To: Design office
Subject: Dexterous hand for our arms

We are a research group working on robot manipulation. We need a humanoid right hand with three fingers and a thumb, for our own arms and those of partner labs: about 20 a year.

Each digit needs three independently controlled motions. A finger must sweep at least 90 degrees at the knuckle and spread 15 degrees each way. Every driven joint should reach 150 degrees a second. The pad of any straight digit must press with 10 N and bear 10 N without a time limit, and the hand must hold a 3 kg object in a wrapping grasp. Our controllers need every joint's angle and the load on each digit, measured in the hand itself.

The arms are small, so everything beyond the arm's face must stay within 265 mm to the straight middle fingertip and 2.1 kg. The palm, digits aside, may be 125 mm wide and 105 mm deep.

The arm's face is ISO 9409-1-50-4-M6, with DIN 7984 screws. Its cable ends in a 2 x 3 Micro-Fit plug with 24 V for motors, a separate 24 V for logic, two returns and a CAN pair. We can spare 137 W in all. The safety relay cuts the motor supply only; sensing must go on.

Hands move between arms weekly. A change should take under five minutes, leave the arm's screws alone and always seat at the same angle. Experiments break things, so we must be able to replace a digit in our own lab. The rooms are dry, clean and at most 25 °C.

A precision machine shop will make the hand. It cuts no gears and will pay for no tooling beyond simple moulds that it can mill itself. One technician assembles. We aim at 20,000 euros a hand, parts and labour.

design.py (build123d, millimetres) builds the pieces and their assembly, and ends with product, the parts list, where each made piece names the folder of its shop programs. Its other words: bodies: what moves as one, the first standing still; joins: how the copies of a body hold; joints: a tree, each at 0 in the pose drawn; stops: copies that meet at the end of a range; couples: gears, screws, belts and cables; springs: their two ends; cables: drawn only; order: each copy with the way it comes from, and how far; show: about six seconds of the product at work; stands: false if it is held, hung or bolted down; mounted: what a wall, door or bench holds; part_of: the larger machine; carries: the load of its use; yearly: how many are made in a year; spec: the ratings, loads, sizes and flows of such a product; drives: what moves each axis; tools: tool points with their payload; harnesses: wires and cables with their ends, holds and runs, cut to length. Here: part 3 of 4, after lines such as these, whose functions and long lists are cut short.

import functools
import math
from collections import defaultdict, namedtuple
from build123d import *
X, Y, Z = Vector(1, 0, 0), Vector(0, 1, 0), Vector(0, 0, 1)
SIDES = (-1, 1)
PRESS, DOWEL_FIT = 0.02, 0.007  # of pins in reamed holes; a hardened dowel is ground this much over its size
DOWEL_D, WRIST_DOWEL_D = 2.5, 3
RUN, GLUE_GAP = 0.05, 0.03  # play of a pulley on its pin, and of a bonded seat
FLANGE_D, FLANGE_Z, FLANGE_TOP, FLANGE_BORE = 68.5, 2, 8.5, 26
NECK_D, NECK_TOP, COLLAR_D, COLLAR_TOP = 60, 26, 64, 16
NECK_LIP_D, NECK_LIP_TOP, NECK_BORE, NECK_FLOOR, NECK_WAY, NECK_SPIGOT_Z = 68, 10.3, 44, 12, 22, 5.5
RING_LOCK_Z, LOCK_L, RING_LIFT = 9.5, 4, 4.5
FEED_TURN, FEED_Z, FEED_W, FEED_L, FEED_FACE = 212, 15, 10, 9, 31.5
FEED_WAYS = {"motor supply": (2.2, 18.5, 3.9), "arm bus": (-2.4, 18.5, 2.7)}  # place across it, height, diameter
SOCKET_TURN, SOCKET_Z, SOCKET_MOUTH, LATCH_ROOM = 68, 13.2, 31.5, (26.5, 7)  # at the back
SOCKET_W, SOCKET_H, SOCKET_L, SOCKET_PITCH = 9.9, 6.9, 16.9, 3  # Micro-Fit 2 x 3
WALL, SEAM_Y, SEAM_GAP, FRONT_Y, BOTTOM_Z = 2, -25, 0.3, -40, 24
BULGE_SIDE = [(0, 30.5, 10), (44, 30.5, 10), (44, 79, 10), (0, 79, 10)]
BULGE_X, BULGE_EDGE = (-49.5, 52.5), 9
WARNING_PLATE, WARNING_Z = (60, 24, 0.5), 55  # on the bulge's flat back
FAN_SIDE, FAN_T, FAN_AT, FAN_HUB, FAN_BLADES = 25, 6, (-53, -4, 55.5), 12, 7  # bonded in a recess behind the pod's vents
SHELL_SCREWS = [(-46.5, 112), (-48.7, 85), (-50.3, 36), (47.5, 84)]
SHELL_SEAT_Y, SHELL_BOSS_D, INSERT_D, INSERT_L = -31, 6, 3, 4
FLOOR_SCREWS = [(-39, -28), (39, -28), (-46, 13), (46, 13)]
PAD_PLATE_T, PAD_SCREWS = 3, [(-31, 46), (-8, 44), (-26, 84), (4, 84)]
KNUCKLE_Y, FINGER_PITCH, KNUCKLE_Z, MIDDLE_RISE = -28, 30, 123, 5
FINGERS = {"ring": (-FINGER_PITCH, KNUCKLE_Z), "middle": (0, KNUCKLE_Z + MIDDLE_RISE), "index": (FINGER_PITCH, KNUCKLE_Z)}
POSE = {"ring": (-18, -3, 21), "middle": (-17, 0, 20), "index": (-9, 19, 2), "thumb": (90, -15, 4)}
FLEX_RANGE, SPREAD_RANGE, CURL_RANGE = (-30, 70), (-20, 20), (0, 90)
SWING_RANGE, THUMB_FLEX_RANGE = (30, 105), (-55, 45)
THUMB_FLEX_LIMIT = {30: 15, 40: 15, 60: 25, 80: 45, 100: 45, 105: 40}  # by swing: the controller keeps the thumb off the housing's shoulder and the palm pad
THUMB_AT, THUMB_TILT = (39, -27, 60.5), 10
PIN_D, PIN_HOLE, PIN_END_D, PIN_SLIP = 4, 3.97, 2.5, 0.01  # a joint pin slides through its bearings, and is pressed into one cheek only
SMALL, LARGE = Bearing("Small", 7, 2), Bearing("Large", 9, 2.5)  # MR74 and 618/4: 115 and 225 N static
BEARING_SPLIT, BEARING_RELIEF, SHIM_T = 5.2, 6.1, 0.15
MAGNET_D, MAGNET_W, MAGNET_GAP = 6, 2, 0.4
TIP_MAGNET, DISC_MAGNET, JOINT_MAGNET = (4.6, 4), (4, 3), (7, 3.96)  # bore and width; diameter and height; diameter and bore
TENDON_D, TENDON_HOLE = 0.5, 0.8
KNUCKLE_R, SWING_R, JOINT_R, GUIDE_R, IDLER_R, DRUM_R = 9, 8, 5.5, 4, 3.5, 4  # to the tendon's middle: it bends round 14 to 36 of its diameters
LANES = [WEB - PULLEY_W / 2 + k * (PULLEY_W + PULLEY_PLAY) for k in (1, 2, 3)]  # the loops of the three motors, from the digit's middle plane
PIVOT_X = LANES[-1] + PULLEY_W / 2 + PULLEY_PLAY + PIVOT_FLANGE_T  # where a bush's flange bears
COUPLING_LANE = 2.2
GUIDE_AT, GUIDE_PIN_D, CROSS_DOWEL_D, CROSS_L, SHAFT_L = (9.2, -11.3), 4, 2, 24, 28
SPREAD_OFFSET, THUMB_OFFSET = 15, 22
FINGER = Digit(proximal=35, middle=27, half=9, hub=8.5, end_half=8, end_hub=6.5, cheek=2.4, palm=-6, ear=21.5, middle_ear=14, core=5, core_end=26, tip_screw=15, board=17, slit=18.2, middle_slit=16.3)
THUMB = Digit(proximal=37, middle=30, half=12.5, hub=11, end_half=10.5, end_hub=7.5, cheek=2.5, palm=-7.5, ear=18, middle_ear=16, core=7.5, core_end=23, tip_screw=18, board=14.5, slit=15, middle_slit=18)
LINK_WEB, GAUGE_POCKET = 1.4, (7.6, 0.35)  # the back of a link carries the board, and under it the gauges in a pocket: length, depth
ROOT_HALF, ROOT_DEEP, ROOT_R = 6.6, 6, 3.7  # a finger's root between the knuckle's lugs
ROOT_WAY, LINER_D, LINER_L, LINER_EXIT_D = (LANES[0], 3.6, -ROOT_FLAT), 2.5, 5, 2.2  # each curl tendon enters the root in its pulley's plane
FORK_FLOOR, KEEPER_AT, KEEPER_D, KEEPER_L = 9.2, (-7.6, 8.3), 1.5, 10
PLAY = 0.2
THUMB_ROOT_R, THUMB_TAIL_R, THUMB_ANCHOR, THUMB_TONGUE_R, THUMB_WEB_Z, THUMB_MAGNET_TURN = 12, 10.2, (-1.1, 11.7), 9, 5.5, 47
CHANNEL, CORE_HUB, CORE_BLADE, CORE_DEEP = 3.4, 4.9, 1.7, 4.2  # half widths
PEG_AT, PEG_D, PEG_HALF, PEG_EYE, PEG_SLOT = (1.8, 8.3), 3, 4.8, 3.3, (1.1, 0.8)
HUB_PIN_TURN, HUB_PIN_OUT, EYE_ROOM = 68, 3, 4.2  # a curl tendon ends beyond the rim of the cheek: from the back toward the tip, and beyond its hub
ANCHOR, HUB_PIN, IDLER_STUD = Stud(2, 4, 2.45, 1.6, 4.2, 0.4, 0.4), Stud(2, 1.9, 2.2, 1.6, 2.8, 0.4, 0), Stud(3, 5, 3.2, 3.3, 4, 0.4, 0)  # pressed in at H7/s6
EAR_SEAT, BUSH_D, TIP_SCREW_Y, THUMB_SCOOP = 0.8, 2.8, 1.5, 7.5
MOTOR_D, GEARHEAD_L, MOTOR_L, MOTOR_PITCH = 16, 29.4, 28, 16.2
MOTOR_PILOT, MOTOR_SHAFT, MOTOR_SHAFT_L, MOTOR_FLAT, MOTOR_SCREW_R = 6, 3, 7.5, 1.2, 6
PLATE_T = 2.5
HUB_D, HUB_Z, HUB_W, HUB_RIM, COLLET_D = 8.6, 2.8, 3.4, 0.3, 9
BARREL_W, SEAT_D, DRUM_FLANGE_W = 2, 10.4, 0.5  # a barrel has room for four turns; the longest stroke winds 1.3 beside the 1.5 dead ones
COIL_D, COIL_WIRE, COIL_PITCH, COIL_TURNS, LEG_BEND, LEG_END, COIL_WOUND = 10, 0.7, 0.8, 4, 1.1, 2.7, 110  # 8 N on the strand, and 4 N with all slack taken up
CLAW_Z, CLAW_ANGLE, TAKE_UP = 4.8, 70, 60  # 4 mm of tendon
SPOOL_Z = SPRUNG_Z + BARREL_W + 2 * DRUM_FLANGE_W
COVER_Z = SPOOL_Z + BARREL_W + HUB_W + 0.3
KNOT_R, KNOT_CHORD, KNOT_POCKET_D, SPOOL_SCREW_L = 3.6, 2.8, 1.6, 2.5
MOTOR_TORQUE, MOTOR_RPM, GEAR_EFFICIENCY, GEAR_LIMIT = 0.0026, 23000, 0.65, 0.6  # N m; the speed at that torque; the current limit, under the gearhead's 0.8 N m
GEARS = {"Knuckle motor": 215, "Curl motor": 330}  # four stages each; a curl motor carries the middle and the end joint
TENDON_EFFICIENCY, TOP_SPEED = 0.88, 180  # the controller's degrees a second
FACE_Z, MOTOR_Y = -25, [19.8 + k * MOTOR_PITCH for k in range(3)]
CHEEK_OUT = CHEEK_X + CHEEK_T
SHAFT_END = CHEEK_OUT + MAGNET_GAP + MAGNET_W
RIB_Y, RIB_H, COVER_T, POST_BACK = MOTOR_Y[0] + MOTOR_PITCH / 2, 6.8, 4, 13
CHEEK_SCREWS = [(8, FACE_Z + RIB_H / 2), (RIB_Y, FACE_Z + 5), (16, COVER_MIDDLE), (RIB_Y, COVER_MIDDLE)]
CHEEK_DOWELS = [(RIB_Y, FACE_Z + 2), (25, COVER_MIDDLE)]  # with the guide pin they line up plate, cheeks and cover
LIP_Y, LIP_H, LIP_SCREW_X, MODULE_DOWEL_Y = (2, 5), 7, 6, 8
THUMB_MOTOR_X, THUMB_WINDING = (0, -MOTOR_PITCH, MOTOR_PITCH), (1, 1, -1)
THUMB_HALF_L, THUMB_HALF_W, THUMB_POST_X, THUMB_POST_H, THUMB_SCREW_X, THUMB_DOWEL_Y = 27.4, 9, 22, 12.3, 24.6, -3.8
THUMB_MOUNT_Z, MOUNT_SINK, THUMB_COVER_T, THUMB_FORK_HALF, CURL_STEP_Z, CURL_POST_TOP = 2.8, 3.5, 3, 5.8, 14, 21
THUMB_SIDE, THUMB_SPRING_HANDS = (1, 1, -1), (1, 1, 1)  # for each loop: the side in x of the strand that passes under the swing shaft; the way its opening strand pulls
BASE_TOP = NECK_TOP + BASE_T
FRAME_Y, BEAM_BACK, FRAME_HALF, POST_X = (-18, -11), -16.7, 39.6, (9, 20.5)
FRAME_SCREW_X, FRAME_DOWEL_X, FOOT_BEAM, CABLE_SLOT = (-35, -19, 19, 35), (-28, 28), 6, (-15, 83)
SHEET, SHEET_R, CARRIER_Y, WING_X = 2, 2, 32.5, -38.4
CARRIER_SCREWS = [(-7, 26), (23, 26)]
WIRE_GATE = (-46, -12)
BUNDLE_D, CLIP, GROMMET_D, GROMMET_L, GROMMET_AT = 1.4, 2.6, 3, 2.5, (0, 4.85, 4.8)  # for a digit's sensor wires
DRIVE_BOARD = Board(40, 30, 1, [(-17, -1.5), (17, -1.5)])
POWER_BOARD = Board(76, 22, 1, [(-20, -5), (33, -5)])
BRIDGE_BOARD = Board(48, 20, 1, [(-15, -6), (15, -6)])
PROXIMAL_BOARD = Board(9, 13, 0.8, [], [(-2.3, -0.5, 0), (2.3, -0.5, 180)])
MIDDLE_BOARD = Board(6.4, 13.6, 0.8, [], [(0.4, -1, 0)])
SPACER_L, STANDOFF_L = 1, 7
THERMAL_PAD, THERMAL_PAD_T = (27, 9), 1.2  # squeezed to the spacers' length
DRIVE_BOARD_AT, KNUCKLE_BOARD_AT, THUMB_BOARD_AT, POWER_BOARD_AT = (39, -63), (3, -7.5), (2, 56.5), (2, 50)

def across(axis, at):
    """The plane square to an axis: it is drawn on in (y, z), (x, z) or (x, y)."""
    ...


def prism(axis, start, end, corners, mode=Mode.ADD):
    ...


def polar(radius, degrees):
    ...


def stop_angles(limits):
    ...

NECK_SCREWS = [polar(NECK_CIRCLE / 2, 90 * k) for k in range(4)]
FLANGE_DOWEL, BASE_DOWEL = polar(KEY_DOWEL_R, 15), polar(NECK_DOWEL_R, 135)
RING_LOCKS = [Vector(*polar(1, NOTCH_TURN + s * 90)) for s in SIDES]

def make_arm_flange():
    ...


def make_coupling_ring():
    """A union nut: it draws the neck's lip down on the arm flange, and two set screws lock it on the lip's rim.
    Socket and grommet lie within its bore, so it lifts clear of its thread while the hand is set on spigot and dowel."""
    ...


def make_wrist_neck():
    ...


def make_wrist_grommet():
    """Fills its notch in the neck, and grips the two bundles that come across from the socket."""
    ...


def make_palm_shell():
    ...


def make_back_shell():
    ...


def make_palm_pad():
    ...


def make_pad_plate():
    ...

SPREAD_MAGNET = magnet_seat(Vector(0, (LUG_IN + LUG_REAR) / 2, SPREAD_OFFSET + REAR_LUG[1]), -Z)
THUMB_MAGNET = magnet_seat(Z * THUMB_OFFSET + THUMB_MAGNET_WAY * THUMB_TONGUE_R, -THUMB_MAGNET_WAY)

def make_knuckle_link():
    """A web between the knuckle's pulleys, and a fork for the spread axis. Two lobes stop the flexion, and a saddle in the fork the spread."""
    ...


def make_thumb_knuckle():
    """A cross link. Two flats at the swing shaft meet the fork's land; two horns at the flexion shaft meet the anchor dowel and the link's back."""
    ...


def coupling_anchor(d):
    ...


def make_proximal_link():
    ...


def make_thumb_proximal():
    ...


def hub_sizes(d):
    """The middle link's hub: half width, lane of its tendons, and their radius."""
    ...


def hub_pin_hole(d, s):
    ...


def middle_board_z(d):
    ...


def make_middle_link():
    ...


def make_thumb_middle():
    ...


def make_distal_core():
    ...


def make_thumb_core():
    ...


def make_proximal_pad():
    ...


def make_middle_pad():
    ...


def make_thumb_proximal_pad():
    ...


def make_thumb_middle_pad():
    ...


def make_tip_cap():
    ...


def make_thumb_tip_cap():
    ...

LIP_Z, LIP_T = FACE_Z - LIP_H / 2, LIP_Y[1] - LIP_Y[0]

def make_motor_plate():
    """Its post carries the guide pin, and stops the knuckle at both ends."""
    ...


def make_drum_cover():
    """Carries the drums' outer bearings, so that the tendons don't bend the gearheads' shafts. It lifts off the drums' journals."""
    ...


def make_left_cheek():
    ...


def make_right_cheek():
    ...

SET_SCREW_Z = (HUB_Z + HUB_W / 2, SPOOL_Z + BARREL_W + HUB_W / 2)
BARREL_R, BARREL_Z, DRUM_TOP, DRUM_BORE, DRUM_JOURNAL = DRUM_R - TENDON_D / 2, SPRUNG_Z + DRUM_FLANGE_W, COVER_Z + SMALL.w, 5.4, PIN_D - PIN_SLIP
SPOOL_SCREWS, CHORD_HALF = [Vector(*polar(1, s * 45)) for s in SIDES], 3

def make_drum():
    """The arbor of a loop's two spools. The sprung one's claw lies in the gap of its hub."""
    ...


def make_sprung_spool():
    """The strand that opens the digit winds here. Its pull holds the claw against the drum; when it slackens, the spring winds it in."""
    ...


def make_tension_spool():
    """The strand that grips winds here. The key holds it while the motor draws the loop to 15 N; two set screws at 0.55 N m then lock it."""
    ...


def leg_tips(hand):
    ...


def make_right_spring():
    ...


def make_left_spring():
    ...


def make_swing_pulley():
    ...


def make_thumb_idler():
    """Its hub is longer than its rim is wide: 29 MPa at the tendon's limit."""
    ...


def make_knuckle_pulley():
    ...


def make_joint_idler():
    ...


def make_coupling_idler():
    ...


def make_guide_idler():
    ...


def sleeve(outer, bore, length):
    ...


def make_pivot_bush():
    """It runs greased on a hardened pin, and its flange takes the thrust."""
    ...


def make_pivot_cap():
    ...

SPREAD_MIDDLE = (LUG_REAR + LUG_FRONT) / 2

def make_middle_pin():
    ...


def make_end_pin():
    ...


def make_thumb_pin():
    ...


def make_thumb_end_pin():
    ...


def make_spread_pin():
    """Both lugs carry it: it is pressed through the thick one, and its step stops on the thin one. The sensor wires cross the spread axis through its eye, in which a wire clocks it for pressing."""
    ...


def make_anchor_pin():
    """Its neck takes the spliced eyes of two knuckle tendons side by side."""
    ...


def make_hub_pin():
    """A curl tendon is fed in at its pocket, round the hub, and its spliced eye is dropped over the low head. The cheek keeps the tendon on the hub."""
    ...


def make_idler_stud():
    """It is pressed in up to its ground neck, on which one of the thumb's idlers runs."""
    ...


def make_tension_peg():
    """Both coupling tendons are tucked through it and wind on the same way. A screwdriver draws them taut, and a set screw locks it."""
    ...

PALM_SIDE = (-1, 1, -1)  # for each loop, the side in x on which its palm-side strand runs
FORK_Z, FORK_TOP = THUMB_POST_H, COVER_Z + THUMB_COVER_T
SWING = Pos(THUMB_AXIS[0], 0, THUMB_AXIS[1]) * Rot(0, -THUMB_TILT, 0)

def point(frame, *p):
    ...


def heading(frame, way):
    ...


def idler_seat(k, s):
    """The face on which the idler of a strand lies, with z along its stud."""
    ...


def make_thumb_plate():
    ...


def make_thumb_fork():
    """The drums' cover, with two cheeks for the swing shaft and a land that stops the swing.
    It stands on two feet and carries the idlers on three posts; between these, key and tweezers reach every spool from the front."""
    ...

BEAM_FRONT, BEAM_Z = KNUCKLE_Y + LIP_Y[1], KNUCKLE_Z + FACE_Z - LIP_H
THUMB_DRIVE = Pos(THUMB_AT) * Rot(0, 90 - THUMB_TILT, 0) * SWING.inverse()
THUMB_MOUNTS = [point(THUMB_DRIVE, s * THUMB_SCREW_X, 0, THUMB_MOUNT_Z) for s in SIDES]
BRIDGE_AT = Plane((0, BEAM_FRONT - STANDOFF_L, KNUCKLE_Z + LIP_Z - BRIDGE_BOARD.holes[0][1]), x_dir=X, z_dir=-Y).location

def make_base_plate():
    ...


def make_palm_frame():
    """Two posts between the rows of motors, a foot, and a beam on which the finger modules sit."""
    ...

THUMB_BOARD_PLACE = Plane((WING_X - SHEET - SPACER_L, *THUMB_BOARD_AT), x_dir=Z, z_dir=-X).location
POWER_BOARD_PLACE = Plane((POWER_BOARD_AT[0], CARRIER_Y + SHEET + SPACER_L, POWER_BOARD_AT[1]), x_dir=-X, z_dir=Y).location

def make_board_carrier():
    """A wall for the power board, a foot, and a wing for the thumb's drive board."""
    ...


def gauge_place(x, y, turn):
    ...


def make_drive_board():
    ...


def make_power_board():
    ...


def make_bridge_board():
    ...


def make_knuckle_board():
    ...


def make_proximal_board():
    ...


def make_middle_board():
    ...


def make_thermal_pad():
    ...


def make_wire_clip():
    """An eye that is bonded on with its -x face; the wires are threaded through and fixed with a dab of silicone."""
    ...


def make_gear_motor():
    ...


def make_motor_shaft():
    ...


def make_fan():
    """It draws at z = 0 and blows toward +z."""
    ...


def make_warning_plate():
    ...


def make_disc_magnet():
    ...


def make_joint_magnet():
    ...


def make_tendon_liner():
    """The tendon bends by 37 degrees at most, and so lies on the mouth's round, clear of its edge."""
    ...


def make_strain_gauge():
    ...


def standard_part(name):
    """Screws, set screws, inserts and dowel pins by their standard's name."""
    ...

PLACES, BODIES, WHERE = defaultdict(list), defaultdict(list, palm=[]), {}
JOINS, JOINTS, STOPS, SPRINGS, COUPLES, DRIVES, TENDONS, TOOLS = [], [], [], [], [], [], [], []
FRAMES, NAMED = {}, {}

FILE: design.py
PAN_SCREWS = {f"Pan screw M2x{n}": f"ISO7045 M2x{n}" for n in (3, 4, 6, 12)}  # stainless A2-70
PAD_SCREW, SHORT_SCREW, CHEEK_SCREW, BRIDGE_SCREW = PAN_SCREWS

# Every screw in metal goes in with medium threadlocker.
STANDARD = {**PAN_SCREWS, "Lock screw": f"ISO4026 M2x{LOCK_L}", "Motor screw": "ISO10642 M2x6", "Frame screw": "ISO10642 M3x10", "Neck screw": "ISO10642 M4x10",
            "Module screw": "ISO4762 M2.5x8", "Thumb screw": "ISO4762 M2.5x12", "Shell screw": "ISO4762 M2x10", "Button screw": "ISO7380 M2.5x5", "Set screw": "ISO4026 M2.5x3",
            "Spool screw": f"ISO4026 M2.5x{SPOOL_SCREW_L}", "Shell insert": "INSERT M2x4", "Locating dowel": f"ISO2338 {DOWEL_D}x8", "Wrist dowel": f"ISO2338 {WRIST_DOWEL_D}x8"}
HARD_PINS = {"Knuckle shaft": (PIN_D, SHAFT_L), "Flexion shaft": (PIN_D, CROSS_L), "Guide pin": (GUIDE_PIN_D, CROSS_L),
             "Anchor dowel": (DOWEL_D, CROSS_L), "Cross dowel": (CROSS_DOWEL_D, CROSS_L), "Keeper pin": (KEEPER_D, KEEPER_L)}


def put(piece, place, body="palm", **joins):
    """Places a copy and gives its name; press="Other-1" and the like join it."""
    PLACES[piece].append(place)
    copy = f"{piece}-{len(PLACES[piece])}"
    BODIES[body].append(copy)
    WHERE[copy] = place
    JOINS.extend([copy, other, how] for how, other in joins.items())
    return copy


def along(frame, at, way):
    """A place in a frame, with its z along a way."""
    return frame * Plane(at, z_dir=way).location


def step(copies, way=None, travel=20):
    """One step of the order; without a way, the copies come along their own axis."""
    copies = [copies] if isinstance(copies, str) else copies
    return {"put": copies, "from": heading(WHERE[copies[0]], Z) if way is None else way, "travel": travel}


def group(name, first, steps, way, travel=40):
    """What is built aside on its first piece, and then put in as one."""
    return [{"group": name, "steps": [{"put": [first]}, *steps]}, step(f"@{name}", way, travel)]


def bearing(size, frame, face, out, housing_copy, outer_body, inner_body):
    """A ball bearing, flush with a face; it goes in against the way out."""
    place = along(frame, Vector(face) - out * size.w / 2, out)
    return step([put(f"{size.name} bearing outer ring", place, outer_body, glue=housing_copy), put(f"{size.name} bearing inner ring", place, inner_body)], travel=6)


def shimmed_bearings(size, frame, half, hub, outer_body, inner_body):
    """A hub's two bearings. A shim is bonded to each inner ring, and keeps the hub off the fork's cheek."""
    steps = []
    for s in SIDES:
        rings = bearing(size, frame, X * s * half, X * s, hub, outer_body, inner_body)
        steps += [rings, step(put("Bearing shim", along(frame, X * s * (half + SHIM_T / 2), X * s), inner_body, glue=rings["put"][1]), travel=3)]
    return steps


def pivot_bush(frame, face, out, seat, body="palm"):
    return step(put("Pivot bush", along(frame, face, out), body, glue=seat), travel=5)


def hinge(name, on, moves, frame, axis, limits=None, posed=0, **more):
    JOINTS.append({"name": name, "type": "hinge", "on": on, "moves": moves, "at": frame.position, "axis": heading(frame, axis), **more})
    if limits:
        JOINTS[-1]["range"] = [limit - posed for limit in limits]


def stops(joint, angles, posed, *between):
    STOPS.extend({"joint": joint, "at": angle - posed, "between": between} for angle in angles)


def screwed_board(piece, board, place, screw, spacer="Board spacer", length=SPACER_L):
    """A board on its spacers; a drive board lies on a thermal pad."""
    copy = put(piece, place)
    under = [put(spacer, place * Pos(*p, -length / 2)) for p in board.holes]
    if board is DRIVE_BOARD:
        under.append(put("Thermal pad", place * Pos(0, board.holes[0][1], -THERMAL_PAD_T), glue=copy))
    return copy, [step(under), step(copy), step([put(screw, place * Pos(*p, board.thick)) for p in board.holes])]


def gauged_board(piece, size, frame, web, z, link, body, way=X):
    """Strain gauge bridges are bonded on a link's measuring leaf. The board goes over their leads, and is bonded on the web at its near end only, so that it takes no load."""
    place = frame * Plane((0, web, z), x_dir=way, z_dir=-Y).location
    board = put(piece, place, body, glue=link)
    return board, [step([put("Strain gauge", place * gauge_place(*gauge) * Pos(0, 0, -GAUGE_POCKET[1]), body, glue=link) for gauge in size.gauges]), step(board)]


def wire_clip(key, frame, seat, out, way, on, body="palm"):
    """A clip on a face, for wires that run along a way."""
    NAMED[key] = put("Wire clip", frame * Plane(Vector(seat) + out * CLIP / 2, x_dir=out, z_dir=way).location, body, glue=on)
    return step(NAMED[key], heading(frame, out if body == "palm" else -Y))


def outer_links(name, d, proximal, pieces):
    """The middle and end joints of a digit: the steps that add them to its proximal link."""
    middle_piece, core_piece, pin_piece, end_pin_piece = pieces
    b_prox, b_mid, b_tip = (f"{name} {link}" for link in ("proximal", "middle", "tip"))
    curl, at_prox = POSE[name][2], FRAMES[b_prox]
    FRAMES[b_mid] = at_mid = at_prox * Pos(0, 0, d.proximal) * Rot(curl, 0, 0)
    FRAMES[b_tip] = at_tip = at_mid * Pos(0, 0, d.middle) * Rot(curl, 0, 0)
    middle, core = put(middle_piece, at_mid, b_mid), put(core_piece, at_tip, b_tip)
    pin, end_pin = put(pin_piece, along(at_mid, (0, 0, 0), X), b_prox, press=proximal), put(end_pin_piece, along(at_tip, (0, 0, 0), X), b_mid, press=middle)
    tip_steps = [step(put("Tip magnet", along(at_tip, (0, 0, 0), X), b_tip, glue=core)), *shimmed_bearings(SMALL, at_tip, CORE_HUB, core, b_tip, b_mid),
                 step(put("Tension peg", along(at_tip, (0, *PEG_AT), X), b_tip)),
                 step(put("Lock screw", along(at_tip, (0, PEG_AT[0] - (PEG_D - RUN) / 2 - LOCK_L, PEG_AT[1]), -Y), b_tip))]
    NAMED[name, "middle board"], board_steps = gauged_board("Middle board", MIDDLE_BOARD, at_mid, d.end_hub - LINK_WEB, middle_board_z(d), middle, b_mid, -X)
    middle_steps = [*(step(put("Hub pin", along(at_mid, hub_pin_hole(d, s).at, X * s), b_mid, press=middle)) for s in SIDES),
                    *board_steps, *shimmed_bearings(LARGE, at_mid, hub_sizes(d)[0], middle, b_mid, b_prox),
                    wire_clip((name, "middle clip"), at_mid, (CHANNEL, d.palm + 3, d.middle / 2 - 3.5), -X, (0, -0.4, 0.9), middle, b_mid),
                    *group(b_tip, core, tip_steps, heading(at_tip, Z)), step(end_pin, travel=30)]
    # Loose pulleys go into a fork on a short slave pin, which the joint's pin then pushes out
    # The magnet is a dry push fit on the pin; a forked feeler on each side keeps it off the idlers meanwhile.
    between = [*(put("Coupling idler", along(at_mid, X * s * COUPLING_LANE, X), b_prox) for s in SIDES), put("Joint magnet", along(at_mid, (0, 0, 0), X), b_prox, press=pin)]
    NAMED[name, "proximal board"], board_steps = gauged_board("Proximal board", PROXIMAL_BOARD, at_prox, d.hub - LINK_WEB, d.board, proximal, b_prox)
    inner = d.half - d.cheek
    root_seat = ((inner, 0.5, d.slit - 2.7), -X) if d is FINGER else ((inner - CLIP / 2 - PLAY, d.hub - LINK_WEB, d.slit - 1.7), -Y)
    board_steps += [wire_clip((name, "root clip"), at_prox, *root_seat, Z, proximal, b_prox),
                    wire_clip((name, "proximal clip"), at_prox, (-inner, d.hub - 6.5, d.slit + (-1.7 if d is FINGER else 3.5)), X, Z, proximal, b_prox)]
    hinge(f"{name} middle joint", b_prox, b_mid, at_mid, X, CURL_RANGE, curl)
    hinge(f"{name} end joint", b_mid, b_tip, at_tip, X, CURL_RANGE, curl)
    stops(f"{name} middle joint", stop_angles(CURL_RANGE)[:1], curl, middle, proximal)
    stops(f"{name} end joint", stop_angles(CURL_RANGE)[:1], curl, core, middle)
    COUPLES.append({"follows": f"{name} end joint", "drive": f"{name} middle joint", "ratio": 1, "cable": True})
    NAMED[name, "middle pin"] = pin
    TOOLS.append({"on": core, "at": point(at_tip, 0, 0, d.core_end), "payload_kg": 1})
    return [*board_steps, *group(b_mid, middle, middle_steps, heading(at_mid, Z)), *(step(copy, heading(at_prox, -Y)) for copy in between), step(pin, travel=30)]


def knuckle_axle(name, frame, knuckle, pulley_piece):
    """The shaft of a digit's first axis, with its six pulleys."""
    body = f"{name} knuckle"
    shaft = put("Knuckle shaft", along(frame, X * (SHAFT_END - SHAFT_L), X), body, press=knuckle)
    return shaft, [step(shaft, travel=30), *(step(put(pulley_piece, along(frame, X * s * lane, X * -s), body), heading(frame, X * s)) for s in SIDES for lane in LANES)]


def disc_magnet(seat, frame, knuckle, body):
    return step(put("Disc magnet", along(frame, seat.at + seat.along * seat.depth, -seat.along), body, glue=knuckle), travel=6)


def knuckle_sensor(name, frame, shaft, seat):
    """The board lies on the cheek, beside the magnet on the shaft's end."""
    NAMED[name, "knuckle board"] = put("Knuckle board", frame * Plane((CHEEK_OUT, *KNUCKLE_BOARD_AT), x_dir=Y, z_dir=X).location, glue=seat)
    return [step(put("Ring magnet", along(frame, X * (SHAFT_END - MAGNET_W / 2), X), f"{name} knuckle", glue=shaft), travel=5), step(NAMED[name, "knuckle board"], travel=3)]


def motor_of(k):
    return "Knuckle motor" if k else "Curl motor"


def motors(name, places, hands, cover):
    """Three gear motors with their drums: the steps that fit them, and those that bond their bearings into the cover. A spring's hand is the way its strand pulls."""
    steps, cover_steps = [], []
    for k, (place, hand) in enumerate(zip(places, hands)):
        body, loose, joint = (f"{name} {what} {k + 1}" for what in ("drum", "sprung spool", "take-up"))
        case, shaft, drum, spool = put(motor_of(k), place), put(f"{motor_of(k)} shaft", place, body), put("Drum", place, body), put("Tension spool", place, body)
        grub = put("Set screw", along(place, (MOTOR_FLAT + 3, 0, SET_SCREW_Z[0]), X), body)
        locks = [put("Spool screw", along(place, way * (DRUM_JOURNAL / 2 + SPOOL_SCREW_L) + Z * SET_SCREW_Z[1], way), body) for way in SPOOL_SCREWS]
        coil = place * Pos(0, 0, HUB_Z + HUB_RIM + COIL_WIRE / 2) * Rot(0, 0, 180 + hand * (CLAW_ANGLE + TAKE_UP) / 2)
        spring, sprung = put("Right spring" if hand > 0 else "Left spring", coil, body), put("Sprung spool", place * Rot(0, 0, hand * TAKE_UP / 2), loose)
        steps += [step([case, shaft], heading(place, -Z)), step([put("Motor screw", place * Pos(s * MOTOR_SCREW_R, 0, PLATE_T)) for s in SIDES]),
                  step(drum), step(grub), step(spring), step(sprung), *group(f"{name} spool {k + 1}", spool, [step(lock, travel=5) for lock in locks], heading(place, Z), 20)]
        cover_steps.append(bearing(SMALL, place, Z * COVER_Z, -Z, cover, "palm", body))
        hinge(f"{name} motor {k + 1}", "palm", body, place, Z)
        hinge(joint, body, loose, place, Z * -hand, (0, TAKE_UP), holds_by="load")
        stops(joint, (0, TAKE_UP), 0, sprung, drum)
        SPRINGS.append({"copy": spring, **{end: [on, point(coil, tip)] for end, on, tip in zip(("from", "to"), (body, loose), leg_tips(hand))}})
        NAMED[name, k] = case, shaft, hand
    return steps, cover_steps


def drive(name, joint, k, radius, loops, partner):
    """A joint and its motor. Two loops share the load at the knuckle, so its two axes don't give their full torques at once."""
    case, shaft, _ = NAMED[name, k]
    gears, stage = GEARS[motor_of(k)], abs(radius) / DRUM_R
    gain = loops * stage * TENDON_EFFICIENCY
    COUPLES.append({"follows": f"{name} motor {k + 1}", "drive": f"{name} {joint}", "ratio": round(radius / DRUM_R, 2), "cable": True})
    DRIVES.append({"joint": f"{name} {joint}", "by": [case, shaft], "rated": round(MOTOR_TORQUE * gears * GEAR_EFFICIENCY * gain, 2), "peak": round(GEAR_LIMIT * gain, 2),
                   "speed": min(TOP_SPEED, round(6 * MOTOR_RPM / gears / stage)), "brake": False, "with": f"{name} {partner}"})


Wheel = namedtuple("Wheel", "body centre axis radius full_turn")


def wheel(body, frame, at, axis=Z, radius=0, full_turn=False):
    """A tendon passes it counter-clockwise about its axis; without a radius it is a knot or an eye. A full turn keeps on a tendon that the joint would lift off."""
    return Wheel(body, point(frame, at), heading(frame, axis), radius, full_turn)


def tangent(w, other, sense):
    """Where a tendon from (1) or to (-1) another point touches a wheel."""
    if not w.radius:
        return w.centre
    reach = other - w.centre - w.axis * (other - w.centre).dot(w.axis)
    turn = sense * math.acos(min(1, w.radius / reach.length))
    return w.centre + (reach.normalized() * math.cos(turn) + w.axis.cross(reach.normalized()) * math.sin(turn)) * w.radius


def tendon(*wheels):
    on, off = [w.centre for w in wheels], [w.centre for w in wheels]
    for _ in range(6):
        for k in range(len(wheels) - 1):
            off[k] = tangent(wheels[k], on[k + 1], -1)
            on[k + 1] = tangent(wheels[k + 1], off[k], 1)
    ways = [(b - a).normalized() for a, b in zip(off, on[1:])]
    through = [[wheels[0].body, off[0], ways[0]]]
    for k, w in enumerate(wheels[1:-1], 1):
        if not w.radius:
            through.append([w.body, w.centre, (ways[k - 1] + ways[k]).normalized()])
            continue
        start, end = on[k] - w.centre, off[k] - w.centre
        wrap = math.atan2(start.cross(end).dot(w.axis), start.dot(end)) % math.tau
        if w.full_turn and wrap < math.pi:
            wrap += math.tau
        count = math.ceil(wrap)
        for n in range(count + 1):
            spoke = start * math.cos(wrap * n / count) + w.axis.cross(start) * math.sin(wrap * n / count)
            through.append([w.body, w.centre + spoke, w.axis.cross(spoke).normalized()])
    TENDONS.append({"d": TENDON_D, "finish": "#3a3d42 plastic", "through": [*through, [wheels[-1].body, on[-1], ways[-1]]]})


def curl_tendons(name, d, s, *lead):
    """From the knuckle to the middle link's hub, on the palm side (s = 1) or the back; and one strand of the crossed pair to the tip."""
    prox, mid, tip = (f"{name} {link}" for link in ("proximal", "middle", "tip"))
    _, lane, radius = hub_sizes(d)
    x = math.copysign(lane, point(FRAMES[prox].inverse(), lead[-1].centre).X)
    tendon(*lead, wheel(mid, FRAMES[mid], X * x, X * -s, radius), wheel(mid, FRAMES[mid], (x, *polar(radius + HUB_PIN_OUT, HUB_PIN_TURN))))
    x = s * COUPLING_LANE
    tendon(wheel(prox, FRAMES[prox], (x, d.hub - LINK_WEB, coupling_anchor(d))), wheel(mid, FRAMES[mid], X * x, X * s, JOINT_R),
           wheel(tip, FRAMES[tip], X * x, X * -s, JOINT_R), wheel(tip, FRAMES[tip], (x, *PEG_AT), X, (PEG_D + TENDON_D) / 2))


def drum_wheel(name, k, sense):
    """Where a strand leaves the sprung spool, or the tension spool."""
    case, _, hand = NAMED[name, k]
    body, side = ("sprung spool", -1) if sense == hand else ("drum", 1)
    return wheel(f"{name} {body} {k + 1}", WHERE[case], Z * (SPOOL_Z - DRUM_FLANGE_W / 2 + side), Z * sense, DRUM_R)


def finger(name):
    """A finger module, built aside and tested. It drops onto a dowel of the palm frame, and two screws hold it."""
    (x, z), (flex, spread, _) = FINGERS[name], POSE[name]
    b_knuckle, b_prox = f"{name} knuckle", f"{name} proximal"
    FRAMES[name] = base = Pos(x, KNUCKLE_Y, z)
    FRAMES[b_knuckle] = at_knuckle = base * Rot(flex, 0, 0)
    FRAMES[b_prox] = at_prox = at_knuckle * Pos(0, 0, SPREAD_OFFSET) * Rot(0, spread, 0)
    hinge(f"{name} flexion", "palm", b_knuckle, base, X, FLEX_RANGE, flex)
    # The whole spread is free once the neighbouring fingers bend away, or spread the same way.
    aside = {f"{other} flexion": 45 for other, (u, _) in FINGERS.items() if abs(u - x) == FINGER_PITCH}
    hinge(f"{name} spread", b_knuckle, b_prox, at_prox, Y, SPREAD_RANGE, spread, after=aside)
    plate, cover, left, right = (put(piece, base) for piece in ("Motor plate", "Drum cover", "Left cheek", "Right cheek"))
    knuckle, proximal = put("Knuckle link", at_knuckle, b_knuckle), put("Proximal link", at_prox, b_prox)
    stops(f"{name} flexion", stop_angles(FLEX_RANGE), flex, knuckle, plate)
    stops(f"{name} spread", stop_angles(SPREAD_RANGE), spread, proximal, knuckle)
    spread_pin = put("Spread pin", at_knuckle * Plane((0, SPREAD_MIDDLE, SPREAD_OFFSET), x_dir=Z, z_dir=Y).location, b_knuckle, press=knuckle)
    proximal_steps = [*(pivot_bush(at_prox, Y * s * ROOT_DEEP, Y * s, proximal, b_prox) for s in SIDES),
                      step([put("Tendon liner", at_prox * Pos(s * ROOT_WAY[0], s * ROOT_WAY[1], ROOT_WAY[2]), b_prox, glue=proximal) for s in SIDES], heading(at_prox, -Z)),
                      *(step(put("Anchor pin", along(at_prox, X * s * ROOT_HALF, X * s), b_prox, press=proximal)) for s in SIDES),
                      *outer_links(name, FINGER, proximal, ("Middle link", "Distal core", "Middle pin", "End pin"))]
    shaft, axle_steps = knuckle_axle(name, base, knuckle, "Knuckle pulley")
    NAMED[name, "grommet"] = put("Wire grommet", along(at_knuckle, GROMMET_AT, -Y), b_knuckle, glue=knuckle)
    knuckle_steps = [step(NAMED[name, "grommet"], heading(at_knuckle, Y)), disc_magnet(SPREAD_MAGNET, at_knuckle, knuckle, b_knuckle),
                     step(put("Keeper pin", along(at_knuckle, (-KEEPER_L / 2, *KEEPER_AT), X), b_knuckle, glue=knuckle)),
                     *group(b_prox, proximal, proximal_steps, heading(at_prox, Z)), step(spread_pin, travel=30), *axle_steps]
    motor_steps, cover_steps = motors(name, [base * Pos(0, y, FACE_Z) for y in MOTOR_Y], PALM_SIDE, cover)
    cover_steps.append(wire_clip((name, "palm clip"), base, (6, RIB_Y - 2, FACE_Z + COVER_Z + COVER_T), Z, (-0.9, -0.4, 0), cover))
    guide_pin, plate_dowel, cover_dowel = (step(put(piece, along(base, (-CROSS_L / 2, *place), X), **join), travel=30)
                                           for piece, place, join in zip(("Guide pin", "Cross dowel", "Cross dowel"), (GUIDE_AT, *CHEEK_DOWELS), ({"press": plate}, {"glue": plate}, {"glue": cover})))
    guides = [step(put("Guide idler", along(base, (s * lane, *GUIDE_AT), X * -s)), X * s) for s in SIDES for lane in LANES]
    cheek_steps = [[*group(f"{name} {copy.split()[0].lower()} cheek", copy, [pivot_bush(base, X * s * PIVOT_X, X * -s, copy)], X * s),
                    step([put(CHEEK_SCREW, along(base, (s * CHEEK_OUT, *p), X * s)) for p in CHEEK_SCREWS])] for s, copy in zip(SIDES, (left, right))]
    NAMED[name, "drive board"], board_steps = screwed_board("Drive board", DRIVE_BOARD, base * Plane((CHEEK_OUT + SPACER_L, *DRIVE_BOARD_AT), x_dir=Y, z_dir=X).location, SHORT_SCREW)
    steps = [guide_pin, plate_dowel, *motor_steps, *group(f"{name} cover", cover, [cover_dowel, *cover_steps], Z), *guides,
             *group(b_knuckle, knuckle, knuckle_steps, Z), *cheek_steps[0], *cheek_steps[1],
             *knuckle_sensor(name, base, shaft, right), *board_steps]
    anchor_x = ROOT_HALF + ANCHOR.neck / 2
    for k, (lane, side) in enumerate(zip(LANES, PALM_SIDE)):
        for s in SIDES:
            u = s * side
            lead = [drum_wheel(name, k, -u), wheel("palm", base, (u * lane, *GUIDE_AT), -X, GUIDE_R), wheel(b_knuckle, base, X * u * lane, X * -s, KNUCKLE_R)]
            if k:
                tendon(*lead, wheel(b_prox, at_prox, X * u * (anchor_x + (k - 1.5) * ANCHOR.neck / 2), X * -s, (ANCHOR.neck_d + TENDON_D) / 2))
            else:
                curl_tendons(name, FINGER, s, *lead, *(wheel(b_prox, at_prox, (u * ROOT_WAY[0], -s * ROOT_WAY[1], ROOT_WAY[2] + h)) for h in (1, LINER_L / 2, LINER_L - 1.5)))
    drive(name, "flexion", 1, KNUCKLE_R, 2, "spread")
    drive(name, "spread", 2, anchor_x * math.sqrt(1 - (KNUCKLE_R / SPREAD_OFFSET) ** 2), 2, "flexion")
    drive(name, "middle joint", 0, -hub_sizes(FINGER)[2], 1, "flexion")
    NAMED[name, "cheek"], NAMED[name, "knuckle joined"] = right, spread_pin
    return [step(put("Locating dowel", base * Pos(0, MODULE_DOWEL_Y, FACE_Z - 5), press="Palm frame-1")), *group(f"{name} module", plate, steps, Z, 90),
            step([put("Module screw", along(base, (s * LIP_SCREW_X, LIP_Y[0], LIP_Z), -Y)) for s in SIDES])]


def thumb():
    """The thumb module: the same motors, drums and outer joints, lying across the palm."""
    name, (swing, flex, _) = "thumb", POSE["thumb"]
    b_knuckle, b_prox = "thumb knuckle", "thumb proximal"
    FRAMES[name] = base = THUMB_DRIVE * SWING
    FRAMES[b_knuckle] = at_knuckle = base * Rot(swing, 0, 0)
    FRAMES[b_prox] = at_prox = at_knuckle * Pos(0, 0, THUMB_OFFSET) * Rot(0, 0, -90) * Rot(flex, 0, 0)
    hinge("thumb swing", "palm", b_knuckle, base, X, SWING_RANGE, swing)
    hinge("thumb flexion", b_knuckle, b_prox, at_prox, X, THUMB_FLEX_RANGE, flex,
          upper_limit={"thumb swing": [[at - swing, most - flex] for at, most in THUMB_FLEX_LIMIT.items()]})
    plate, fork = put("Thumb plate", THUMB_DRIVE), put("Thumb fork", THUMB_DRIVE)
    knuckle, proximal = put("Thumb knuckle", at_knuckle, b_knuckle), put("Thumb proximal", at_prox, b_prox)
    stops("thumb swing", stop_angles(SWING_RANGE), swing, knuckle, fork)
    stops("thumb flexion", stop_angles(THUMB_FLEX_RANGE), flex, proximal, knuckle)
    pin = put("Flexion shaft", along(at_prox, X * -CROSS_L / 2, X), b_knuckle, press=knuckle)
    shaft = put("Knuckle shaft", along(base, X * (SHAFT_END - SHAFT_L), X), b_knuckle, press=knuckle)
    dowel = put("Anchor dowel", along(at_prox, (-CROSS_L / 2, *THUMB_ANCHOR), X), b_prox, glue=proximal)
    STOPS[-1]["between"] = dowel, knuckle
    proximal_steps = [*(pivot_bush(at_prox, X * s * PIVOT_X, X * -s, proximal, b_prox) for s in SIDES),
                      *outer_links(name, THUMB, proximal, ("Thumb middle", "Thumb core", "Thumb pin", "Thumb end pin")), step(dowel, travel=30)]
    motor_steps, fork_steps = motors(name, [THUMB_DRIVE * Pos(x, 0, 0) * Rot(0, 0, -90) for x in THUMB_MOTOR_X], THUMB_SPRING_HANDS, fork)
    for seat in (THUMB_DRIVE * idler_seat(k, s) for k in range(3) for s in SIDES):
        fork_steps += [step(put("Thumb idler", seat * Pos(0, 0, IDLER_STUD.neck / 2)), Y * math.copysign(1, seat.position.Y - THUMB_AT[1])), step(put("Idler stud", seat, press=fork), travel=10)]
    up, out = heading(THUMB_DRIVE, Z), heading(at_knuckle, Z)
    fork_steps += [*(pivot_bush(base, X * s * PIVOT_X, X * -s, fork) for s in SIDES), *group(b_knuckle, knuckle, [disc_magnet(THUMB_MAGNET, at_knuckle, knuckle, b_knuckle)], out),
                   *(step(put("Swing pulley" if k else "Joint idler", along(base, X * s * lane, X), b_knuckle), heading(base, Z)) for s in SIDES for k, lane in enumerate(LANES)),
                   step(shaft, travel=30), wire_clip((name, "palm clip"), base, (CHEEK_OUT, -3.8, -4.6), X, (0, -0.7, 0.7), fork),
                   *group(b_prox, proximal, proximal_steps, heading(at_prox, Z)),
                   *(step(put("Knuckle pulley" if k else "Joint idler", along(at_prox, X * s * lane, X), b_knuckle), heading(at_knuckle, -X), 25) for s in SIDES for k, lane in enumerate(LANES)),
                   step(pin, travel=30), *(step(put("Pivot cap", along(at_prox, X * s * THUMB.half, X * s), b_prox, glue=proximal), travel=3) for s in SIDES)]
    steps = [step([put("Locating dowel", THUMB_DRIVE * Pos(s * THUMB_SCREW_X, THUMB_DOWEL_Y, THUMB_POST_H - 3.5), press=plate) for s in SIDES]), *motor_steps,
             *group("thumb fork", fork, fork_steps, up),
             step([put("Thumb screw", THUMB_DRIVE * Pos(s * THUMB_SCREW_X, 0, FORK_TOP)) for s in SIDES]),
             *knuckle_sensor(name, base, shaft, fork)]
    for k, side in enumerate(THUMB_SIDE):
        for s in SIDES:
            lane = LANES[k and (2 if s > 0 else 1)]  # the front strands take the outer swing pulleys
            u, x, seat, drum = s * side, s * LANES[-k], THUMB_DRIVE * idler_seat(k, s), drum_wheel(name, k, s * THUMB_WINDING[k])
            under = math.copysign(1, up.cross(heading(seat, Z)).dot(seat.position - drum.centre))
            lead = [drum, wheel("palm", seat, Z * IDLER_STUD.neck / 2, Z * under, IDLER_R), wheel(b_knuckle, base, X * u * lane, X * -s, SWING_R if k else JOINT_R, s > 0),
                    wheel(b_prox, at_prox, X * x, X * u, KNUCKLE_R if k else JOINT_R, k == 0)]
            if k:
                tendon(*lead, wheel(b_prox, at_prox, (x, *THUMB_ANCHOR), X * -u, (DOWEL_D + TENDON_D) / 2))
            else:
                curl_tendons(name, THUMB, -u, *lead)
    drive(name, "swing", 1, -THUMB_WINDING[1] * SWING_R, 2, "flexion")
    drive(name, "flexion", 2, -THUMB_WINDING[2] * KNUCKLE_R, 2, "swing")
    drive(name, "middle joint", 0, THUMB_WINDING[0] * hub_sizes(THUMB)[2], 1, "flexion")
    NAMED[name, "knuckle joined"] = pin
    return [*group("thumb module", plate, steps, -Y), step([put("Module screw", along(Pos(), (p.X, FRAME_Y[1] - MOUNT_SINK, p.Z), Y)) for p in THUMB_MOUNTS])]


def bushed_screw(screw, place, body):
    """The screw clamps a steel bush, and the rubber buttons round it."""
    return [step(put("Pad bush", place * Pos(0, 0, EAR_SEAT / 2), body), travel=6), step(put(screw, place * Pos(0, 0, EAR_SEAT), body), travel=8)]


def rubber(name):
    """A digit's two pads and its tip."""
    d, pieces = (THUMB, ("Thumb proximal pad", "Thumb middle pad", "Thumb tip cap")) if name == "thumb" else (FINGER, ("Proximal pad", "Middle pad", "Tip cap"))
    steps = []
    for piece, link, half, z in zip(pieces, ("proximal", "middle"), (d.half, d.end_half), (d.ear, d.middle_ear)):
        body = f"{name} {link}"
        steps += [step(put(piece, FRAMES[body], body), heading(FRAMES[body], -Y), 15),
                  *(one for s in SIDES for one in bushed_screw(PAD_SCREW, along(FRAMES[body], (s * half, 0, z), X * s), body))]
    body = f"{name} tip"
    return [*steps, step(put(pieces[2], FRAMES[body], body), travel=30),
            *bushed_screw(SHORT_SCREW, along(FRAMES[body], (-d.core, TIP_SCREW_Y, d.tip_screw), -X), body)]


def module(name):
    """A digit gets its rubber before it goes into the palm."""
    # Its tendons are threaded, tensioned and locked just before the rubber goes on
    steps = thumb() if name == "thumb" else finger(name)
    next(one for one in steps if "group" in one)["steps"] += rubber(name)
    return steps


def hand():
    here, middle_y = Pos(), sum(FRAME_Y) / 2
    base, frame, neck, carrier, front, back = (put(piece, here) for piece in ("Base plate", "Palm frame", "Wrist neck", "Board carrier", "Palm shell", "Back shell"))
    order = [{"put": [base]}, *group("frame", frame, [step([put("Locating dowel", Pos(x, middle_y, BASE_TOP - 3), press=frame) for x in FRAME_DOWEL_X], -Z)], Z),
             step([put("Frame screw", along(here, (x, middle_y, NECK_TOP), -Z)) for x in FRAME_SCREW_X])]
    order += group("neck", neck, [step(put("Wrist dowel", Pos(*BASE_DOWEL, NECK_TOP - 5), press=neck)), step(put("Wrist dowel", Pos(*FLANGE_DOWEL, FLANGE_TOP - 3), press=neck), -Z),
                                  step(put("Coupling ring", here), travel=30), step(put("Wrist socket", SOCKET_PLACE, glue=neck), Z),
                                  step(put("Wrist grommet", FEED_PLACE, glue=neck))], -Z)
    order += [step([put("Neck screw", Pos(*p, BASE_TOP)) for p in NECK_SCREWS]), *module("thumb")]
    NAMED["thumb", "drive board"], thumb_board_steps = screwed_board("Drive board", DRIVE_BOARD, THUMB_BOARD_PLACE, SHORT_SCREW)
    order += group("carrier", carrier, thumb_board_steps + screwed_board("Power board", POWER_BOARD, POWER_BOARD_PLACE, SHORT_SCREW)[1], Z, 80)
    order += [step([put("Button screw", Pos(*p, BASE_TOP + SHEET)) for p in CARRIER_SCREWS]), *(s for name in FINGERS for s in module(name))]
    order += screwed_board("Bridge board", BRIDGE_BOARD, BRIDGE_AT, BRIDGE_SCREW, "Bridge standoff", STANDOFF_L)[1]
    # The knurled inserts are melted in
    order += group("back", back, [step([put("Shell insert", along(here, (x, SEAM_Y, z), -Y), press=back) for x, z in SHELL_SCREWS]),
                                  step(put("Fan", FAN_PLACE, glue=back)), step(put("Warning plate", WARNING_PLACE, glue=back))], Y, 80)
    pad = put("Palm pad", here)
    order += group("front", front, [*group("palm pad", pad, [step(put("Pad plate", across("y", FRONT_Y).location, glue=pad), Y)], -Y),
                                    step([put("Button screw", along(here, (x, FRONT_Y + WALL, z), Y)) for x, z in PAD_SCREWS])], -Y)
    order[-1] = {"put": ["@front"], "path": [[0, -18, 0], [-80, 0, 0]]}  # its window is hooked over the thumb from the side
    locks = [step(put("Lock screw", along(here, way * (NECK_LIP_D / 2 + LOCK_L) + Z * RING_LOCK_Z, way))) for way in RING_LOCKS]
    return [*order, step([put("Shell screw", along(here, (x, SHELL_SEAT_Y, z), -Y)) for x, z in SHELL_SCREWS]),
            step([put("Button screw", along(here, (*p, BOTTOM_Z), -Z)) for p in FLOOR_SCREWS], travel=8),
            step(put("Arm flange", here), -Z) | {"aside": {"Coupling ring-1": [0, 0, RING_LIFT]}}, *locks]


FEED_PLACE, FAN_PLACE = Rot(0, 0, FEED_TURN), Plane(FAN_AT, x_dir=Y, z_dir=X).location
WARNING_PLACE = Plane((sum(BULGE_X) / 2, BULGE_SIDE[1][0], WARNING_Z), x_dir=-X, z_dir=Y).location

SOCKET_PLACE = Rot(0, 0, SOCKET_TURN) * Plane((SOCKET_MOUTH - SOCKET_L / 2, 0, SOCKET_Z + SOCKET_W / 2), x_dir=-X, z_dir=-Y).location


def make_wrist_socket():
    """Micro-Fit 2 x 3. It lies on its side with its mouth outward, so that a finger reaches the latch of the arm's plug."""
    with BuildPart() as socket:
        Box(SOCKET_L, SOCKET_W, SOCKET_H)
        with BuildSketch(Plane.YZ.offset(-SOCKET_L / 2)):
            with GridLocations(SOCKET_PITCH, SOCKET_PITCH, 3, 2):
                Rectangle(2.5, 2.5)
        extrude(amount=6, mode=Mode.SUBTRACT)
        prism("y", -0.7, 0.7, [(0.5 - SOCKET_L / 2, SOCKET_H / 2), (3 - SOCKET_L / 2, SOCKET_H / 2), (3 - SOCKET_L / 2, SOCKET_H / 2 + 1.3)])  # catch for the plug's latch
    return socket.part


ORDER = hand()


# ---------------------------------------------------------------- wiring: net, wire and amps for each pin in turn
BUS = [*2 * [("VM", "AWG28 PTFE red", 0.7)], *2 * [("GND", "AWG28 PTFE black", 0.72)], ("LOGIC", "AWG28 PTFE orange", 0.04),
       ("CANH", "AWG28 PTFE yellow", 0.03), ("CANL", "AWG28 PTFE white", 0.03)]
BRIDGE_BUS = [("+3V3", "AWG30 PTFE orange", 0.3), ("GND", "AWG30 PTFE black", 0.3), ("CANH", "AWG30 PTFE yellow", 0.03), ("CANL", "AWG30 PTFE white", 0.03),
              ("ARM_H", "AWG30 PTFE green", 0.03), ("ARM_L", "AWG30 PTFE grey", 0.03)]
SENSOR_BUS = [("+3V3", "AWG36 flex red", 0.03), ("GND", "AWG36 flex black", 0.03), ("SCL", "AWG36 flex blue", 0.002), ("SDA", "AWG36 flex grey", 0.002)]
FAN_LEADS = [("+3V3", "AWG30 PTFE red", 0.15), ("GND", "AWG30 PTFE black", 0.15)]
MOTOR_SUPPLY = [("VIN", "AWG20 silicone red", 5.5), ("GND", "AWG20 silicone blue", 5.5)]
ARM_BUS = [("VLOGIC", "AWG26 silicone orange", 0.2), ("GND", "AWG26 silicone black", 1.2), ("ARM_H", "AWG26 silicone yellow", 0.03), ("ARM_L", "AWG26 silicone white", 0.03)]
OUTLETS = {"thumb": "J2", "ring": "J3", "middle": "J4", "index": "J5"}
HARNESSES, LAST_BOARD = [], "Bridge board-1"


def motor_leads(m):
    return [*((f"M{m}{phase}", f"AWG30 PTFE {colour}", 0.45) for phase, colour in zip("UVW", ("brown", "orange", "yellow"))), ("GND", "AWG32 PTFE black", 0.01),
            ("+3V3", "AWG32 PTFE red", 0.01), *((f"HALL{m}{track}", f"AWG32 PTFE {colour}", 0.001) for track, colour in zip("ABC", ("green", "blue", "grey"))),
            (f"WINDING{m}", "AWG32 PTFE white", 0.001)]


def harness(name, after, wires, start, way, end, **run):
    """Wires from pin to like pin. The way lists free lengths, points that they are led by, and holds."""
    holds = {f"hold {k}": item for k, item in enumerate(way) if isinstance(item, dict)}
    via = ["a", *(f"hold {k}" if isinstance(item, dict) else item for k, item in enumerate(way)), "b"]
    HARNESSES.append({"name": name, "after": after, "ends": {"a": start, "b": end}, "holds": holds, "runs": [{"via": via, **run}],
                      "wires": [[net, f"a.{pin}", f"b.{pin}", wire, amps] for pin, (net, wire, amps) in enumerate(wires, 1)]})


def on_board(board, ref, **more):
    return {"board": board, "ref": ref, **more}


def taped(copy, frame, at, way):
    return {"by": "tape", "on": copy, "at": point(frame, at), "along": heading(frame, way)}


def gripped(name, where, **more):
    copy = NAMED[name, where]
    return {"by": copy, "at": WHERE[copy].position, "along": heading(WHERE[copy], Z), **more}


def led(frame, *places):
    return [point(frame, p) for p in places]


def wire_motors(name, after, sockets, way):
    for k, m in enumerate(sockets):
        case = NAMED[name, k][0]
        lead = {"on": case, "by": "lead", "at": point(WHERE[case], Z * -(GEARHEAD_L + MOTOR_L)), "out": heading(WHERE[case], -Z), "row": heading(WHERE[case], Y), "pitch": 0.8}
        plug = on_board(NAMED[name, "drive board"], f"J{m}", keyed="leads and sockets are numbered")
        harness(f"{name} motor {k + 1}", after, motor_leads(m), lead, way(WHERE[case].position), plug)


def wire_sensors(name, d, after, to_knuckle, to_proximal, lengths):
    """Four wires from board to board, out to the middle link."""
    drive_board, knuckle, proximal, middle = (NAMED[name, f"{place} board"] for place in ("drive", "knuckle", "proximal", "middle"))
    crimped = [(net, wire.replace("AWG36", "AWG32"), amps) for net, wire, amps in SENSOR_BUS]
    to_middle = [lengths[0], gripped(name, "proximal clip"), lengths[1], *led(FRAMES[f"{name} proximal"], (0, -1, d.proximal - 9), (0, 4, d.proximal)), gripped(name, "middle clip"), lengths[2]]
    harness(f"{name} sensors", after, crimped, on_board(drive_board, "J5"), to_knuckle, on_board(knuckle, "J1"))
    harness(f"{name} knuckle loop", NAMED[name, "knuckle joined"], SENSOR_BUS, on_board(knuckle, "J2", after=knuckle), to_proximal, on_board(proximal, "J1"))
    harness(f"{name} middle loop", NAMED[name, "middle pin"], SENSOR_BUS, on_board(proximal, "J2"), to_middle, on_board(middle, "J1"))


def wire_bus(name, way):
    fused = [(f"VM>VM_{name.upper()}" if net == "VM" else net, *wire) for net, *wire in BUS]
    harness(f"{name} bus", LAST_BOARD, fused, on_board(NAMED[name, "drive board"], "J4"), way, on_board("Power board-1", OUTLETS[name], keyed="the outlets are all alike"))


def wire_finger(name):
    base, at_knuckle, at_prox = (FRAMES[name + link] for link in ("", " knuckle", " proximal"))
    board, (x, z) = NAMED[name, "drive board"], FINGERS[name]
    wire_motors(name, board, (1, 2, 3), lambda p: [28, (x + 8, p.Y + 1, z - 88.5)])
    wire_sensors(name, FINGER, board, [36, point(base, 15, 20, -30), taped(NAMED[name, "cheek"], base, (CHEEK_OUT + 0.9, 10, -17.5), (0, -0.8, 0.6)), 15],
                 [30, *led(base, (16, 11, -4), (14, 22, -3.3)), gripped(name, "palm clip", after=NAMED[name, "knuckle board"]),
                  37, *led(base, (-5, 23, -4), (-3, 14, -2)), gripped(name, "grommet"),
                  29, point(at_knuckle, 0, 0.2, 8), *led(at_prox, (0, 0, 0), (0, 0, 6)), gripped(name, "root clip"), 7, point(at_prox, 4, 2, 19.5)], (7, 40, 11))
    wire_bus(name, [45 if x >= 0 else 36, (x + 17, 24, z - 39.5), (x + 17, 30, z - 44), (x + 17 - max(x, 0) / 4, 35.5, 72)])


def wire_thumb():
    name, floor = "thumb", BASE_TOP + 0.9
    wire_motors(name, "@carrier", (2, 3, 1), lambda p: [19, (-49.4, -23.5, p.Z), (-48.3, -18.5, p.Z)])
    wire_sensors(name, THUMB, "@carrier", [34, (-43, 23, 37), (-38, 20, 33), taped("Base plate-1", Pos(), (-20, 17, floor), X),
                                           50, taped("Base plate-1", Pos(), (21, 2, floor), -Y), 42, (24, -8, 36), (27, -14, 38), (32, -22, 39)],
                 [17, gripped(name, "palm clip"), 49, (44, -37, 44), point(FRAMES["thumb proximal"], 1, 9, 5), gripped(name, "root clip"), 12], (12, 43, 14))
    wire_bus(name, [35, (-44, 28, 67), (-36, 37, 70)])


def wire_hand():
    for name in FINGERS:
        wire_finger(name)
    wire_thumb()
    harness("bridge cable", LAST_BOARD, BRIDGE_BUS, on_board(LAST_BOARD, "J1"),
            [105, (-7, -30, 84.5), (-13, -22, 85), (-15, -14, 86), (-11, 0, 88), (-10.5, 22, 89), (-9, 30.5, 80), (-4, 36, 72)], on_board("Power board-1", "J6"))
    lead = {"on": "Fan-1", "by": "lead", "at": point(FAN_PLACE, -9, FAN_SIDE / 2, FAN_T - 1), "out": Z, "row": Y, "pitch": 0.8}
    harness("fan lead", "@back", FAN_LEADS, lead, [36, (-46, -14, 82), taped("Palm frame-1", Pos(), (-FRAME_HALF - 0.8, -20, BEAM_Z + 3), -Y), 28], on_board(LAST_BOARD, "J3"))
    contacts = iter(point(SOCKET_PLACE, SOCKET_L / 2, column * SOCKET_PITCH, -s * SOCKET_PITCH / 2) for column in (-1, 0, 1) for s in SIDES)
    for name, wires, ref, aside, inside, outside in (("motor supply", MOTOR_SUPPLY, "J1", 3, 47, [70, (-31, -25, 16), (-36, -24, 9), (-44, -14, 12), (-47, -11, 18)]),
                                                     ("arm bus", ARM_BUS, "J7", -2, 48, [60, (-36, -19, 17), (-47, -13, 16)])):
        pins, x = {str(pin + 1): next(contacts) for pin in range(len(wires))}, -41 - aside / 1.5
        start = {"on": "Wrist socket-1", "by": "lead", "at": sum(pins.values(), Vector()) / len(pins), "out": heading(SOCKET_PLACE, X), "pins": pins}
        feed = {"by": "Wrist grommet-1", "at": point(FEED_PLACE, FEED_FACE - FEED_L / 2, *FEED_WAYS[name][:2]), "along": heading(FEED_PLACE, X)}
        way = [inside, feed, *outside, (WIRE_GATE[0], WIRE_GATE[1] + aside / 1.5, BOTTOM_Z + 1), taped("Base plate-1", Pos(), (x, 3, BASE_TOP + 2), Y) | {"after": LAST_BOARD},
               62, (x, 16, 34), (-43, 27, 42), (-43, 34, 47 - aside), (-36, 39.3, 50 - aside / 3)]
        harness(name, "Wrist grommet-1", wires, start, way, on_board("Power board-1", ref, out=(-0.8, 0.6, 0), after=LAST_BOARD))


wire_hand()


def copies(piece, shape=None):
    if shape is None:
        shape = standard_part(STANDARD[piece] if piece in STANDARD else f"ISO2338 {HARD_PINS[piece][0] + DOWEL_FIT}x{HARD_PINS[piece][1]}")
    return [place * shape for place in PLACES[piece]]


if __name__ == "__main__":
    assembly = Compound(children=[
        *copies("Arm flange", make_arm_flange()),  # Arm flange
        *copies("Coupling ring", make_coupling_ring()),  # Coupling ring
        *copies("Wrist neck", make_wrist_neck()),  # Wrist neck
        *copies("Wrist grommet", make_wrist_grommet()),  # Wrist grommet
        *copies("Base plate", make_base_plate()),  # Base plate
        *copies("Palm frame", make_palm_frame()),  # Palm frame
        *copies("Board carrier", make_board_carrier()),  # Board carrier
        *copies("Palm shell", make_palm_shell()),  # Palm shell
        *copies("Back shell", make_back_shell()),  # Back shell
        *copies("Palm pad", make_palm_pad()),  # Palm pad
        *copies("Pad plate", make_pad_plate()),  # Pad plate
        *copies("Motor plate", make_motor_plate()),  # Motor plate
        *copies("Drum cover", make_drum_cover()),  # Drum cover
        *copies("Left cheek", make_left_cheek()),  # Left cheek
        *copies("Right cheek", make_right_cheek()),  # Right cheek
        *copies("Thumb plate", make_thumb_plate()),  # Thumb plate
        *copies("Thumb fork", make_thumb_fork()),  # Thumb fork
        *copies("Drum", make_drum()),  # Drum
        *copies("Tension spool", make_tension_spool()),  # Tension spool
        *copies("Sprung spool", make_sprung_spool()),  # Sprung spool
        *copies("Right spring", make_right_spring()),  # Right spring
        *copies("Left spring", make_left_spring()),  # Left spring
        *copies("Swing pulley", make_swing_pulley()),  # Swing pulley
        *copies("Knuckle pulley", make_knuckle_pulley()),  # Knuckle pulley
        *copies("Joint idler", make_joint_idler()),  # Joint idler
        *copies("Coupling idler", make_coupling_idler()),  # Coupling idler
        *copies("Guide idler", make_guide_idler()),  # Guide idler
        *copies("Thumb idler", make_thumb_idler()),  # Thumb idler
        *copies("Pivot bush", make_pivot_bush()),  # Pivot bush
        *copies("Pivot cap", make_pivot_cap()),  # Pivot cap
        *copies("Knuckle link", make_knuckle_link()),  # Knuckle link
        *copies("Proximal link", make_proximal_link()),  # Proximal link
        *copies("Middle link", make_middle_link()),  # Middle link
        *copies("Distal core", make_distal_core()),  # Distal core
        *copies("Thumb knuckle", make_thumb_knuckle()),  # Thumb knuckle
        *copies("Thumb proximal", make_thumb_proximal()),  # Thumb proximal
        *copies("Thumb middle", make_thumb_middle()),  # Thumb middle
        *copies("Thumb core", make_thumb_core()),  # Thumb core
        *copies("Middle pin", make_middle_pin()),  # Middle pin
        *copies("End pin", make_end_pin()),  # End pin
        *copies("Thumb pin", make_thumb_pin()),  # Thumb pin
        *copies("Thumb end pin", make_thumb_end_pin()),  # Thumb end pin
        *copies("Spread pin", make_spread_pin()),  # Spread pin
        *copies("Anchor pin", make_anchor_pin()),  # Anchor pin
        *copies("Hub pin", make_hub_pin()),  # Hub pin
        *copies("Idler stud", make_idler_stud()),  # Idler stud
        *copies("Tension peg", make_tension_peg()),  # Tension peg
        *copies("Proximal pad", make_proximal_pad()),  # Proximal pad
        *copies("Middle pad", make_middle_pad()),  # Middle pad
        *copies("Tip cap", make_tip_cap()),  # Tip cap
        *copies("Thumb proximal pad", make_thumb_proximal_pad()),  # Thumb proximal pad
        *copies("Thumb middle pad", make_thumb_middle_pad()),  # Thumb middle pad
        *copies("Thumb tip cap", make_thumb_tip_cap()),  # Thumb tip cap
        *copies("Drive board", make_drive_board()),  # Drive board
        *copies("Power board", make_power_board()),  # Power board
        *copies("Bridge board", make_bridge_board()),  # Bridge board
        *copies("Knuckle board", make_knuckle_board()),  # Knuckle board
        *copies("Proximal board", make_proximal_board()),  # Proximal board
        *copies("Middle board", make_middle_board()),  # Middle board
        *copies("Thermal pad", make_thermal_pad()),  # Thermal pad
        *copies("Wire clip", make_wire_clip()),  # Wire clip
        *copies("Knuckle motor", make_gear_motor()),  # Knuckle motor
        *copies("Knuckle motor shaft", make_motor_shaft()),  # Knuckle motor shaft
        *copies("Curl motor", make_gear_motor()),  # Curl motor
        *copies("Curl motor shaft", make_motor_shaft()),  # Curl motor shaft
        *copies("Fan", make_fan()),  # Fan
        *copies("Warning plate", make_warning_plate()),  # Warning plate
        *copies("Tendon liner", make_tendon_liner()),  # Tendon liner
        *copies("Pad bush", sleeve(BUSH_D, 2.1, EAR_SEAT)),  # Pad bush
        *copies("Wire grommet", sleeve(GROMMET_D - RUN, BUNDLE_D, GROMMET_L)),  # Wire grommet
        *copies("Strain gauge", make_strain_gauge()),  # Strain gauge
        *copies("Wrist socket", make_wrist_socket()),  # Wrist socket
        *copies("Small bearing outer ring", sleeve(SMALL.d, BEARING_SPLIT + 0.1, SMALL.w)),  # Small bearing outer ring
        *copies("Small bearing inner ring", sleeve(BEARING_SPLIT, PIN_D, SMALL.w)),  # Small bearing inner ring
        *copies("Large bearing outer ring", sleeve(LARGE.d, BEARING_SPLIT + 0.1, LARGE.w)),  # Large bearing outer ring
        *copies("Large bearing inner ring", sleeve(BEARING_SPLIT, PIN_D, LARGE.w)),  # Large bearing inner ring
        *copies("Ring magnet", sleeve(MAGNET_D, PIN_D + 0.1, MAGNET_W)),  # Ring magnet
        *copies("Joint magnet", make_joint_magnet()),  # Joint magnet
        *copies("Tip magnet", sleeve(MAGNET_D, *TIP_MAGNET)),  # Tip magnet
        *copies("Disc magnet", make_disc_magnet()),  # Disc magnet
